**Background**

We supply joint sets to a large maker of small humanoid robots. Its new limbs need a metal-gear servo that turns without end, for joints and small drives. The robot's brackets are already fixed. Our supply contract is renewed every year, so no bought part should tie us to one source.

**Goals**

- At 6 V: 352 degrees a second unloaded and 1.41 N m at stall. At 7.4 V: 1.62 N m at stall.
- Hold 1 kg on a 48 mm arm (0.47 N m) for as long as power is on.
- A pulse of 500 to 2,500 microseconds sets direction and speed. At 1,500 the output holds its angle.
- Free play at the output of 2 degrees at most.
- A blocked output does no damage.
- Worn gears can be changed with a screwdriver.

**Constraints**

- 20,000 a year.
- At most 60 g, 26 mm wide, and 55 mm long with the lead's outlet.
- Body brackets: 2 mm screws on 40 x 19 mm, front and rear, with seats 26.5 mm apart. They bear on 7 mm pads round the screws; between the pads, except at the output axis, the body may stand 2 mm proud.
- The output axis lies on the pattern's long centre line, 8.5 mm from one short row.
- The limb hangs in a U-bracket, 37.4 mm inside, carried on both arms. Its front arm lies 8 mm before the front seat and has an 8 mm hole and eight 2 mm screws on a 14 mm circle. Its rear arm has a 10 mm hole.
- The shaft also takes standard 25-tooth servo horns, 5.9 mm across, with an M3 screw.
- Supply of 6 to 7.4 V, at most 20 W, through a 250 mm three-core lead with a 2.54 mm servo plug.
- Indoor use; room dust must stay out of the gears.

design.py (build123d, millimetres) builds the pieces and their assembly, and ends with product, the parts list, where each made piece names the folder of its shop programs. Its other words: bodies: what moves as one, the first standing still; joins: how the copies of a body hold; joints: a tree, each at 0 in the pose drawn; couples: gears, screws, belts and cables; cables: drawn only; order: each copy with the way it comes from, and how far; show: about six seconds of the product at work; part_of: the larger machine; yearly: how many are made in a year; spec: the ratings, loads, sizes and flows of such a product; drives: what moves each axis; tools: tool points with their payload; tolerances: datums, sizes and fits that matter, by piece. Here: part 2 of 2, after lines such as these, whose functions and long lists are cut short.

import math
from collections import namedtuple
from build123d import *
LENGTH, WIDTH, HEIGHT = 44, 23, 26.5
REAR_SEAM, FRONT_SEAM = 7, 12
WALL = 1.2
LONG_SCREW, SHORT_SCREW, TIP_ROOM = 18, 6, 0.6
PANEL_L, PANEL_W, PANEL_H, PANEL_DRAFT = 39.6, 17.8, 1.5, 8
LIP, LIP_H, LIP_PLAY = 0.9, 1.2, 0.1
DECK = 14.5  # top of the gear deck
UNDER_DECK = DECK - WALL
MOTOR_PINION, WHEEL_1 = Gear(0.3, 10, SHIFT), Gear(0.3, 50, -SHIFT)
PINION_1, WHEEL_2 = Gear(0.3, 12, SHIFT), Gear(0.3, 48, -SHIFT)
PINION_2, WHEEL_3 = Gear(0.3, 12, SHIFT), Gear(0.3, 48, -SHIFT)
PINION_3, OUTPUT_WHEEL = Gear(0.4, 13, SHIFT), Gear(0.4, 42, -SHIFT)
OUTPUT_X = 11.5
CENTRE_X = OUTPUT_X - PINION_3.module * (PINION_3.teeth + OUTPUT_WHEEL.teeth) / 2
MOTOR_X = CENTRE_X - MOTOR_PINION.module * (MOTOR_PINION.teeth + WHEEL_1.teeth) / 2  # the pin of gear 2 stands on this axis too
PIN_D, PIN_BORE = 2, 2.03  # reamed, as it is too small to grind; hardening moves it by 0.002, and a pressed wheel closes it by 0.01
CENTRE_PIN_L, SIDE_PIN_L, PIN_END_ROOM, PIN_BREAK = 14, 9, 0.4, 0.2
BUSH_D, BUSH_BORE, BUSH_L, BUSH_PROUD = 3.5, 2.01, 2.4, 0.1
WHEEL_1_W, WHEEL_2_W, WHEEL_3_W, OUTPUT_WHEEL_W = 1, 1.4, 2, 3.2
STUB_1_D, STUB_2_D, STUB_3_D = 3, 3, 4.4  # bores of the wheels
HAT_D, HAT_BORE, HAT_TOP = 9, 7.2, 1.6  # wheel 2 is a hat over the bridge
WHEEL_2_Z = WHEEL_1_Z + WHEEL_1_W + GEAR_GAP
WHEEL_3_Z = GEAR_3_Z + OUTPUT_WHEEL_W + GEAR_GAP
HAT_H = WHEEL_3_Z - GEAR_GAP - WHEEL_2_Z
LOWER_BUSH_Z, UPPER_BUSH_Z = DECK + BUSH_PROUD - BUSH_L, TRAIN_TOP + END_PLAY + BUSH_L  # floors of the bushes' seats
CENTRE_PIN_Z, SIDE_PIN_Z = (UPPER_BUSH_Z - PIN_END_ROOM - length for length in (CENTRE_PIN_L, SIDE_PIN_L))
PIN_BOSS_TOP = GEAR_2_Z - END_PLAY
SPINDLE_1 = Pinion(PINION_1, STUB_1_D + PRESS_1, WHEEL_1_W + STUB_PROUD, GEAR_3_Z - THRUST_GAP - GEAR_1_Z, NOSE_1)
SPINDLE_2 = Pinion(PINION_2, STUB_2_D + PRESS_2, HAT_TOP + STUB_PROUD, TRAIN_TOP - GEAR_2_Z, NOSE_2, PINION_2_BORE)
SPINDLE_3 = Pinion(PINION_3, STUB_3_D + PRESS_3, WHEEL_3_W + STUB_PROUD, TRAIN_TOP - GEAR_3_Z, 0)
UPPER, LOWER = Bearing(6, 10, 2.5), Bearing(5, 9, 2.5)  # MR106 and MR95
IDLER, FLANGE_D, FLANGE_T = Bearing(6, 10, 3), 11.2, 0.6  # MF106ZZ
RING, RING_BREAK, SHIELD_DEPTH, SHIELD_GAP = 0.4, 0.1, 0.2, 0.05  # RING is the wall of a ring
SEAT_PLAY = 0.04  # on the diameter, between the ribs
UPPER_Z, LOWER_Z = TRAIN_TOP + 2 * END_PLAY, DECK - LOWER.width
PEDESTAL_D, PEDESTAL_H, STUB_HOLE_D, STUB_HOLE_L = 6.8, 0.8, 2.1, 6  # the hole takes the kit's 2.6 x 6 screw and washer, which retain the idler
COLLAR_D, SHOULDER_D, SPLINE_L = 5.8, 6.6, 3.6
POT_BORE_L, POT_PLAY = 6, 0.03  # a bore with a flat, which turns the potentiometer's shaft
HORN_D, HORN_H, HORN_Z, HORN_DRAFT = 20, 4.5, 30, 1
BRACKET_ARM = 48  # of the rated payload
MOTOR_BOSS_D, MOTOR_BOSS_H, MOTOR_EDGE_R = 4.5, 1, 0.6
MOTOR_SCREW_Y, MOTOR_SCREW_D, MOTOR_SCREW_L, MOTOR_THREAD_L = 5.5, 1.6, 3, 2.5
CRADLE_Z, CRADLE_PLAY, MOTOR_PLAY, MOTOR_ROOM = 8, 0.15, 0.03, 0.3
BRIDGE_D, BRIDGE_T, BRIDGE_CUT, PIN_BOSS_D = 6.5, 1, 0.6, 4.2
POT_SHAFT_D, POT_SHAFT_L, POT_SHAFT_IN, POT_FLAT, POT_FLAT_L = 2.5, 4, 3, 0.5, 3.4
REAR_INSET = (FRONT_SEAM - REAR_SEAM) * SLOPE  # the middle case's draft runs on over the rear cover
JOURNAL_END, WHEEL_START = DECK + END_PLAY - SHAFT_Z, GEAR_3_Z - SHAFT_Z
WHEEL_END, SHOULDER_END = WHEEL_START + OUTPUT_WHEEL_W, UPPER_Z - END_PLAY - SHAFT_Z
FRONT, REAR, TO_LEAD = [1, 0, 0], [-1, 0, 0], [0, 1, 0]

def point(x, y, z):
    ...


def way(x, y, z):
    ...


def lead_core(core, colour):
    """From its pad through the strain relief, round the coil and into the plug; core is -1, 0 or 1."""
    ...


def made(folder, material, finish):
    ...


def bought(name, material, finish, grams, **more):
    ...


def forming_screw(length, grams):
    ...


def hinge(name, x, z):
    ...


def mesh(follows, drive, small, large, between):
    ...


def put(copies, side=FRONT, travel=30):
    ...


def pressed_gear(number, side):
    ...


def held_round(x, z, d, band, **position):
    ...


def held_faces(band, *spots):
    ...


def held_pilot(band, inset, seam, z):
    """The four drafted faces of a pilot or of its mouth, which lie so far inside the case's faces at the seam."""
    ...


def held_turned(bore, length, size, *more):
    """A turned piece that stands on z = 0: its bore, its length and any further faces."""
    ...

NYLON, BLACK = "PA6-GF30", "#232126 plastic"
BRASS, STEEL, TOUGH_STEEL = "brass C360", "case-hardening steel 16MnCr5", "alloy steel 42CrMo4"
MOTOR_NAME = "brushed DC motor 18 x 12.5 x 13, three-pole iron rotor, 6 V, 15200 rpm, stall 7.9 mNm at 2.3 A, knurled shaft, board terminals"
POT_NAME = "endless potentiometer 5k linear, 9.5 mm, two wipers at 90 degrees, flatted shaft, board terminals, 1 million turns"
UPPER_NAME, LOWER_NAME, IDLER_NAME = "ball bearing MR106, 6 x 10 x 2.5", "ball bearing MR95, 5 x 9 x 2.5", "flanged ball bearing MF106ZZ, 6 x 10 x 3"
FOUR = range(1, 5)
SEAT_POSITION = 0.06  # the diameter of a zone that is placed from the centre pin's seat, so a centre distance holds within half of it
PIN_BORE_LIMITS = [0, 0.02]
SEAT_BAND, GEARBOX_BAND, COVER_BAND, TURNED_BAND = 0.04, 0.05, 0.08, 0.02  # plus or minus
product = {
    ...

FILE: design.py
    "pieces": {
        "Front case": made("front_case", NYLON, BLACK),
        "Middle case": made("middle_case", NYLON, BLACK),
        "Rear cover": made("rear_cover", NYLON, BLACK),
        "Horn": made("horn", NYLON, BLACK),
        "Strain relief": made("strain_relief", "TPU", "black rubber"),
        "Output gear": made("output_gear", STEEL, "blackened steel"),
        "Pinion 3": made("pinion_3", STEEL, "blackened steel"),
        "Wheel 3": made("wheel_3", STEEL, "blackened steel"),
        "Pinion 2": made("pinion_2", STEEL, "blackened steel"),
        "Wheel 2": made("wheel_2", TOUGH_STEEL, "blackened steel"),  # cut as sold, at 30 HRC
        "Pinion 1": made("pinion_1", STEEL, "blackened steel"),
        "Wheel 1": made("wheel_1", BRASS, "brass"),
        "Motor pinion": made("motor_pinion", BRASS, "brass"),
        "Pin bush": made("pin_bush", BRASS, "brass"),
        "Control board": made("control_board", "FR4", "green plastic"),
        "Label": made("label", "PET", "#dc2c44 plastic"),
        "Case seal": made("case_seal", "PET", "white plastic"),
        "Seam tape": made("seam_tape", "PET", "#302e35 plastic"),
        "Motor": bought(MOTOR_NAME, "steel", "zinc steel", 11.5, threads=[
            {"male": False, "d": MOTOR_SCREW_D, "pitch": 0.35, "from": [0, y, 0], "to": [0, y, -MOTOR_THREAD_L]} for y in (MOTOR_SCREW_Y, -MOTOR_SCREW_Y)]),
        "Motor shaft": bought(MOTOR_NAME, "steel", "steel", 0.2),
        "Motor screw": {"bought": f"ISO7045 M{MOTOR_SCREW_D}x{MOTOR_SCREW_L}"},  # set with thread lock
        "Centre pin": bought(f"hardened dowel pin {PIN_D} m6 x {CENTRE_PIN_L}, steel, ISO 8734", "hardened steel, 60 HRC", "ground steel", 0.35),
        "Side pin": bought(f"hardened dowel pin {PIN_D} m6 x {SIDE_PIN_L}, steel", "hardened steel, 60 HRC", "ground steel", 0.2),
        "Upper bearing outer ring": bought(UPPER_NAME, "bearing steel", "steel", 0.4),
        "Upper bearing inner ring": bought(UPPER_NAME, "bearing steel", "steel", 0.15),
        "Lower bearing outer ring": bought(LOWER_NAME, "bearing steel", "steel", 0.4),
        "Lower bearing inner ring": bought(LOWER_NAME, "bearing steel", "steel", 0.14),
        "Idler bearing outer ring": bought(IDLER_NAME, "bearing steel", "steel", 0.55),
        "Idler bearing inner ring": bought(IDLER_NAME, "bearing steel", "steel", 0.2),
        "Potentiometer": bought(POT_NAME, "plastic", "green plastic", 0.75),
        "Potentiometer shaft": bought(POT_NAME, "plastic", "black plastic", 0.05),
        "Potentiometer screw": forming_screw(SHORT_SCREW, 0.2),
        "Case screw": forming_screw(LONG_SCREW, 0.42),
        "Bracket screw": forming_screw(SHORT_SCREW, 0.2),
        "Lead plug": bought("servo plug, 3 contacts at 2.54 mm, 3 A, crimped on a 250 mm lead", "plastic", "black plastic", 0.5),
    },
    "bodies": {
        "case": ["Middle case-1"],
        "output": ["Output gear-1", "Horn-1", "Upper bearing inner ring-1", "Lower bearing inner ring-1", "Potentiometer shaft-1"],
        "gear 3": ["Pinion 3-1", "Wheel 3-1"],
        "gear 2": ["Pinion 2-1", "Wheel 2-1"],
        "gear 1": ["Pinion 1-1", "Wheel 1-1"],
        "rotor": ["Motor shaft-1", "Motor pinion-1"],
        "idler": ["Idler bearing outer ring-1"],
    },
    "joins": [
        ["Horn-1", "Output gear-1", "press"],  # pushed on by hand: the spline takes the torque, and in use the kit's M3 screw retains it
        *[[f"Pinion {k}-1", f"Wheel {k}-1", "press"] for k in (1, 2, 3)],
        ["Motor pinion-1", "Motor shaft-1", "press"],
        ["Pin bush-1", "Middle case-1", "press"],
        ["Pin bush-2", "Front case-1", "press"],
        ["Pin bush-3", "Front case-1", "press"],
        ["Side pin-1", "Middle case-1", "press"],
        ["Front case-1", "Middle case-1", "press"],  # on the pilot ribs; the case screws hold both
        ["Rear cover-1", "Middle case-1", "press"],
        ["Potentiometer shaft-1", "Output gear-1", "press"],  # on the rib alone; the flat takes the torque
        ["Motor-1", "Control board-1", "solder"],
        ["Potentiometer-1", "Control board-1", "solder"],
        # The ribs only centre the outer rings, and the inner rings are push fits; seat floors and shoulders retain them all
        ["Lower bearing outer ring-1", "Middle case-1", "press"],
        ["Upper bearing outer ring-1", "Front case-1", "press"],
        ["Lower bearing inner ring-1", "Output gear-1", "press"],
        ["Upper bearing inner ring-1", "Output gear-1", "press"],
        ["Idler bearing inner ring-1", "Rear cover-1", "press"],
        # Labels, seal and tapes are self-adhesive.
        ["Label-1", "Front case-1", "glue"],
        ["Label-2", "Rear cover-1", "glue"],
        ["Case seal-1", "Rear cover-1", "glue"],
        ["Case seal-1", "Middle case-1", "glue"],
        *[[f"Seam tape-{k}", section, "glue"] for k in (1, 2) for section in ("Rear cover-1", "Middle case-1")],
    ],
    "joints": [
        hinge("output", OUTPUT_X, UPPER_Z),
        hinge("gear 3", CENTRE_X, WHEEL_3_Z),
        hinge("gear 2", MOTOR_X, WHEEL_3_Z),
        hinge("gear 1", CENTRE_X, WHEEL_2_Z),
        hinge("rotor", MOTOR_X, UNDER_DECK),
        hinge("idler", OUTPUT_X, -PANEL_H - PEDESTAL_H - IDLER.width / 2),
    ],
    "couples": [
        mesh("gear 3", "output", PINION_3, OUTPUT_WHEEL, ["Pinion 3-1", "Output gear-1"]),
        mesh("gear 2", "gear 3", PINION_2, WHEEL_3, ["Pinion 2-1", "Wheel 3-1"]),
        mesh("gear 1", "gear 2", PINION_1, WHEEL_2, ["Pinion 1-1", "Wheel 2-1"]),
        mesh("rotor", "gear 1", MOTOR_PINION, WHEEL_1, ["Motor pinion-1", "Wheel 1-1"]),
    ],
    # At 6 V, behind lead and bridge: stall 7.6 mNm x 258.5 x 0.72 = 1.41 N m; 15200 rpm / 258.5 = 352 degrees a second.
    # The working load is a third of stall. Holding it takes 0.4 A and 0.4 W, as friction helps; lifting it takes 0.8 A and 1.7 W,
    # and if that goes on for minutes without a pause the controller cuts the current back before the winding passes 120 C.
    "drives": [{"joint": "output", "by": ["Motor-1", "Motor shaft-1"], "rated": 0.47, "peak": 1.41, "speed": 352, "brake": False}],
    # The payload hangs on the end of the user's bracket, which is screwed to the horn and isn't drawn
    "tools": [{"on": "Horn-1", "at": point(OUTPUT_X + BRACKET_ARM, 0, HORN_Z + HORN_H), "payload_kg": 1}],
    # Rails: VBAT, 6 to 7.4 V and 2.2 to 2.7 A at stall, comes from the robot through the red core and returns through the brown;
    #   +3V3, 15 mA, comes from the regulator U2 for the controller U1 and the potentiometer.
    # Signal: the orange core carries the pulse of 500 to 2500 microseconds to U1; it sets direction and speed.
    # Motor: its two terminals are soldered into J2. The bridge Q1, Q2 drives or shorts it, and U1 reads its current at the shunt R9.
    # Potentiometer: its four terminals are soldered into J3. The output gear turns it, and its two wipers give U1 the angle all round:
    #   U1 keeps the speed by it, holds the angle at the neutral pulse, and finds a blocked output.
    # There is no holding brake and no stop button: the robot cuts the supply.
    "cables": [lead_core(1, "#f09030 plastic"), lead_core(0, "#d82838 plastic"), lead_core(-1, "#7a3a34 plastic")],
    "order": [
        {"put": ["Middle case-1"]},
        put(["Pin bush-1", "Side pin-1"]),
        put(["Lower bearing outer ring-1", "Lower bearing inner ring-1"]),
        {"group": "motor", "steps": [{"put": ["Motor-1", "Motor shaft-1"]}, put(["Motor pinion-1"], FRONT, 8)]},
        put(["@motor"], REAR),
        put(["Motor screw-1", "Motor screw-2"]),
        pressed_gear(1, FRONT),
        {"put": ["@gear 1"], "path": [way(1.5, 0, 0), way(0, 0, 20)]},
        put(["Centre pin-1"]),
        put(["Output gear-1"]),
        pressed_gear(2, FRONT),
        put(["@gear 2"]),
        pressed_gear(3, REAR),
        put(["@gear 3"]),
        {"group": "front", "steps": [{"put": ["Front case-1"]}, put(["Pin bush-2", "Pin bush-3"], REAR), put(["Upper bearing outer ring-1", "Upper bearing inner ring-1"], REAR)]},
        put(["@front"]),
        # The potentiometer centres itself on the output gear before its screw is driven.
        put(["Potentiometer-1", "Potentiometer shaft-1"], REAR),
        put(["Potentiometer screw-1"], REAR),
        # The board goes over the six terminals, which are soldered on its open side. It comes with lead, strain relief and plug on it
        put(["Control board-1"], REAR),
        put(["Strain relief-1"], REAR),
        put(["Lead plug-1"], [0, 0, 1]),
        put(["Rear cover-1"], REAR),
        put([f"Case screw-{k}" for k in FOUR], REAR),
        put(["Idler bearing outer ring-1", "Idler bearing inner ring-1"], REAR),
        put(["Label-2"], REAR),
        put([f"Bracket screw-{k}" for k in FOUR]),
        put(["Label-1"]),
        put(["Horn-1"]),
        put(["Case seal-1"], [0, -1, 0]),
        put(["Seam tape-1"], way(0, 1, 0)),
        put(["Seam tape-2"], way(0, -1, 0)),
    ],
    "show": [
        {"move": {"output": 360, "idler": 360}, "seconds": 2.5},
        {"move": {"output": -180, "idler": -180}, "seconds": 2.5},
        {"move": {"output": 0, "idler": 0}, "seconds": 1.2},
    ],
    # Every mesh has one gear on the centre pin, so the other seats and the pilots are placed from its seat.
    # The gearbox halves are precision mouldings, closer than a first cut of the steel gives: their pins and pilots are corrected after the first shots.
    # With all play taken up the 9 mm centres stay under 9.11, and the contact ratio over 1.1. The end play of each axis stays between 0.06 and 0.43.
    "tolerances": {
        "Middle case": {"general": "ISO 2768-mK", "datums": [[0, WIDTH / 2 - WALL / 2, FRONT_SEAM], [CENTRE_X, 0, DECK - 1], [OUTPUT_X, 0, DECK - 1]], "features": [
            held_round(CENTRE_X, DECK - 1, BUSH_D, SEAT_BAND),
            held_round(OUTPUT_X, DECK - 1, LOWER.outside + SEAT_PLAY, GEARBOX_BAND, position=SEAT_POSITION),
            held_round(MOTOR_X, SIDE_PIN_Z + 1, PIN_D + SEAT_PLAY, SEAT_BAND, position=SEAT_POSITION),
            held_round(MOTOR_X, DECK - WALL / 2, MOTOR_BOSS_D + MOTOR_PLAY, SEAT_BAND, position=SEAT_POSITION),
            *held_faces(GEARBOX_BAND, (OUTPUT_X, LOWER.outside / 2 - RING, LOWER_Z), (CENTRE_X, BUSH_D / 2 - RING, LOWER_BUSH_Z), (MOTOR_X, PIN_BOSS_D / 2 - RING, PIN_BOSS_TOP)),
            *held_pilot(GEARBOX_BAND, WALL + LIP_PLAY, FRONT_SEAM, FRONT_SEAM + 1), *held_pilot(COVER_BAND, WALL + LIP_PLAY + REAR_INSET, REAR_SEAM, REAR_SEAM - LIP_H / 2)]},
        "Front case": {"general": "ISO 2768-mK", "datums": [[0, WIDTH / 2 - WALL / 2, FRONT_SEAM], [CENTRE_X, 0, UPPER_Z + 1], [OUTPUT_X, 0, UPPER_Z + 1]], "features": [
            held_round(CENTRE_X, UPPER_Z + 1, BUSH_D, SEAT_BAND),
            held_round(OUTPUT_X, UPPER_Z + 1, UPPER.outside + SEAT_PLAY, GEARBOX_BAND, position=SEAT_POSITION),
            held_round(MOTOR_X, UPPER_Z + 1, BUSH_D, SEAT_BAND, position=SEAT_POSITION),
            *held_faces(GEARBOX_BAND, (OUTPUT_X, UPPER.outside / 2 - RING, UPPER_Z + UPPER.width), (CENTRE_X, 0, UPPER_BUSH_Z), (MOTOR_X, 0, UPPER_BUSH_Z)),
            *held_pilot(GEARBOX_BAND, WALL, FRONT_SEAM, FRONT_SEAM + 1)]},
        "Rear cover": {"general": "ISO 2768-mK", "datums": [[0, WIDTH / 2 - WALL / 2, -REAR_SEAM], [OUTPUT_X, 0, PANEL_H + PEDESTAL_H + 1]], "features": [
            held_round(OUTPUT_X, PANEL_H + PEDESTAL_H + 1, IDLER.bore - SEAT_PLAY, SEAT_BAND), *held_pilot(COVER_BAND, WALL + REAR_INSET, -REAR_SEAM, LIP_H / 2 - REAR_SEAM)]},
        "Output gear": {"general": "ISO 2768-fK", "datums": [[(LOWER.bore + COLLAR_D) / 4, 0, JOURNAL_END], [LOWER.bore / 2, 0, JOURNAL_END / 2]], "features": [
            {"at": [0, 0, JOURNAL_END / 2], "d": LOWER.bore, "size": "h6"}, {"at": [0, 0, SHOULDER_END + 1], "d": UPPER.bore, "size": "h6"},
            held_round(0, POT_BORE_L / 2, POT_SHAFT_D + POT_PLAY, POT_PLAY), *held_faces(TURNED_BAND, ((UPPER.bore + SHOULDER_D) / 4, 0, SHOULDER_END))]},
        "Pin bush": held_turned(BUSH_BORE, BUSH_L, "H7"),
        "Wheel 1": held_turned(STUB_1_D, WHEEL_1_W, "H7"),
        "Wheel 3": held_turned(STUB_3_D, WHEEL_3_W, "H6"),
        "Wheel 2": {"general": "ISO 2768-fK", "datums": [[HAT_BORE / 2, 0, HAT_H], [0, 0, HAT_H - HAT_TOP / 2]], "features": [
            {"at": [0, 0, HAT_H - HAT_TOP / 2], "d": STUB_2_D, "size": "H6"}, *held_faces(TURNED_BAND, (HAT_D / 2 + 1, 0, 0), (HAT_D / 2 + 1, 0, WHEEL_2_W))]},
        **{f"Pinion {k}": held_turned(spindle.bore, spindle.length, PIN_BORE_LIMITS, (spindle.gear.module * spindle.gear.teeth / 2, 0, spindle.stub_l))
           for k, spindle in enumerate((SPINDLE_1, SPINDLE_2, SPINDLE_3), 1)},
    },
    "spec": {"grams": 51, "volts": 7.4, "watts": 20, "mates": [["Output gear-1", "M3"]],
             "loads": [{"joint": "output", "newton_metres": 1.62}]},
}
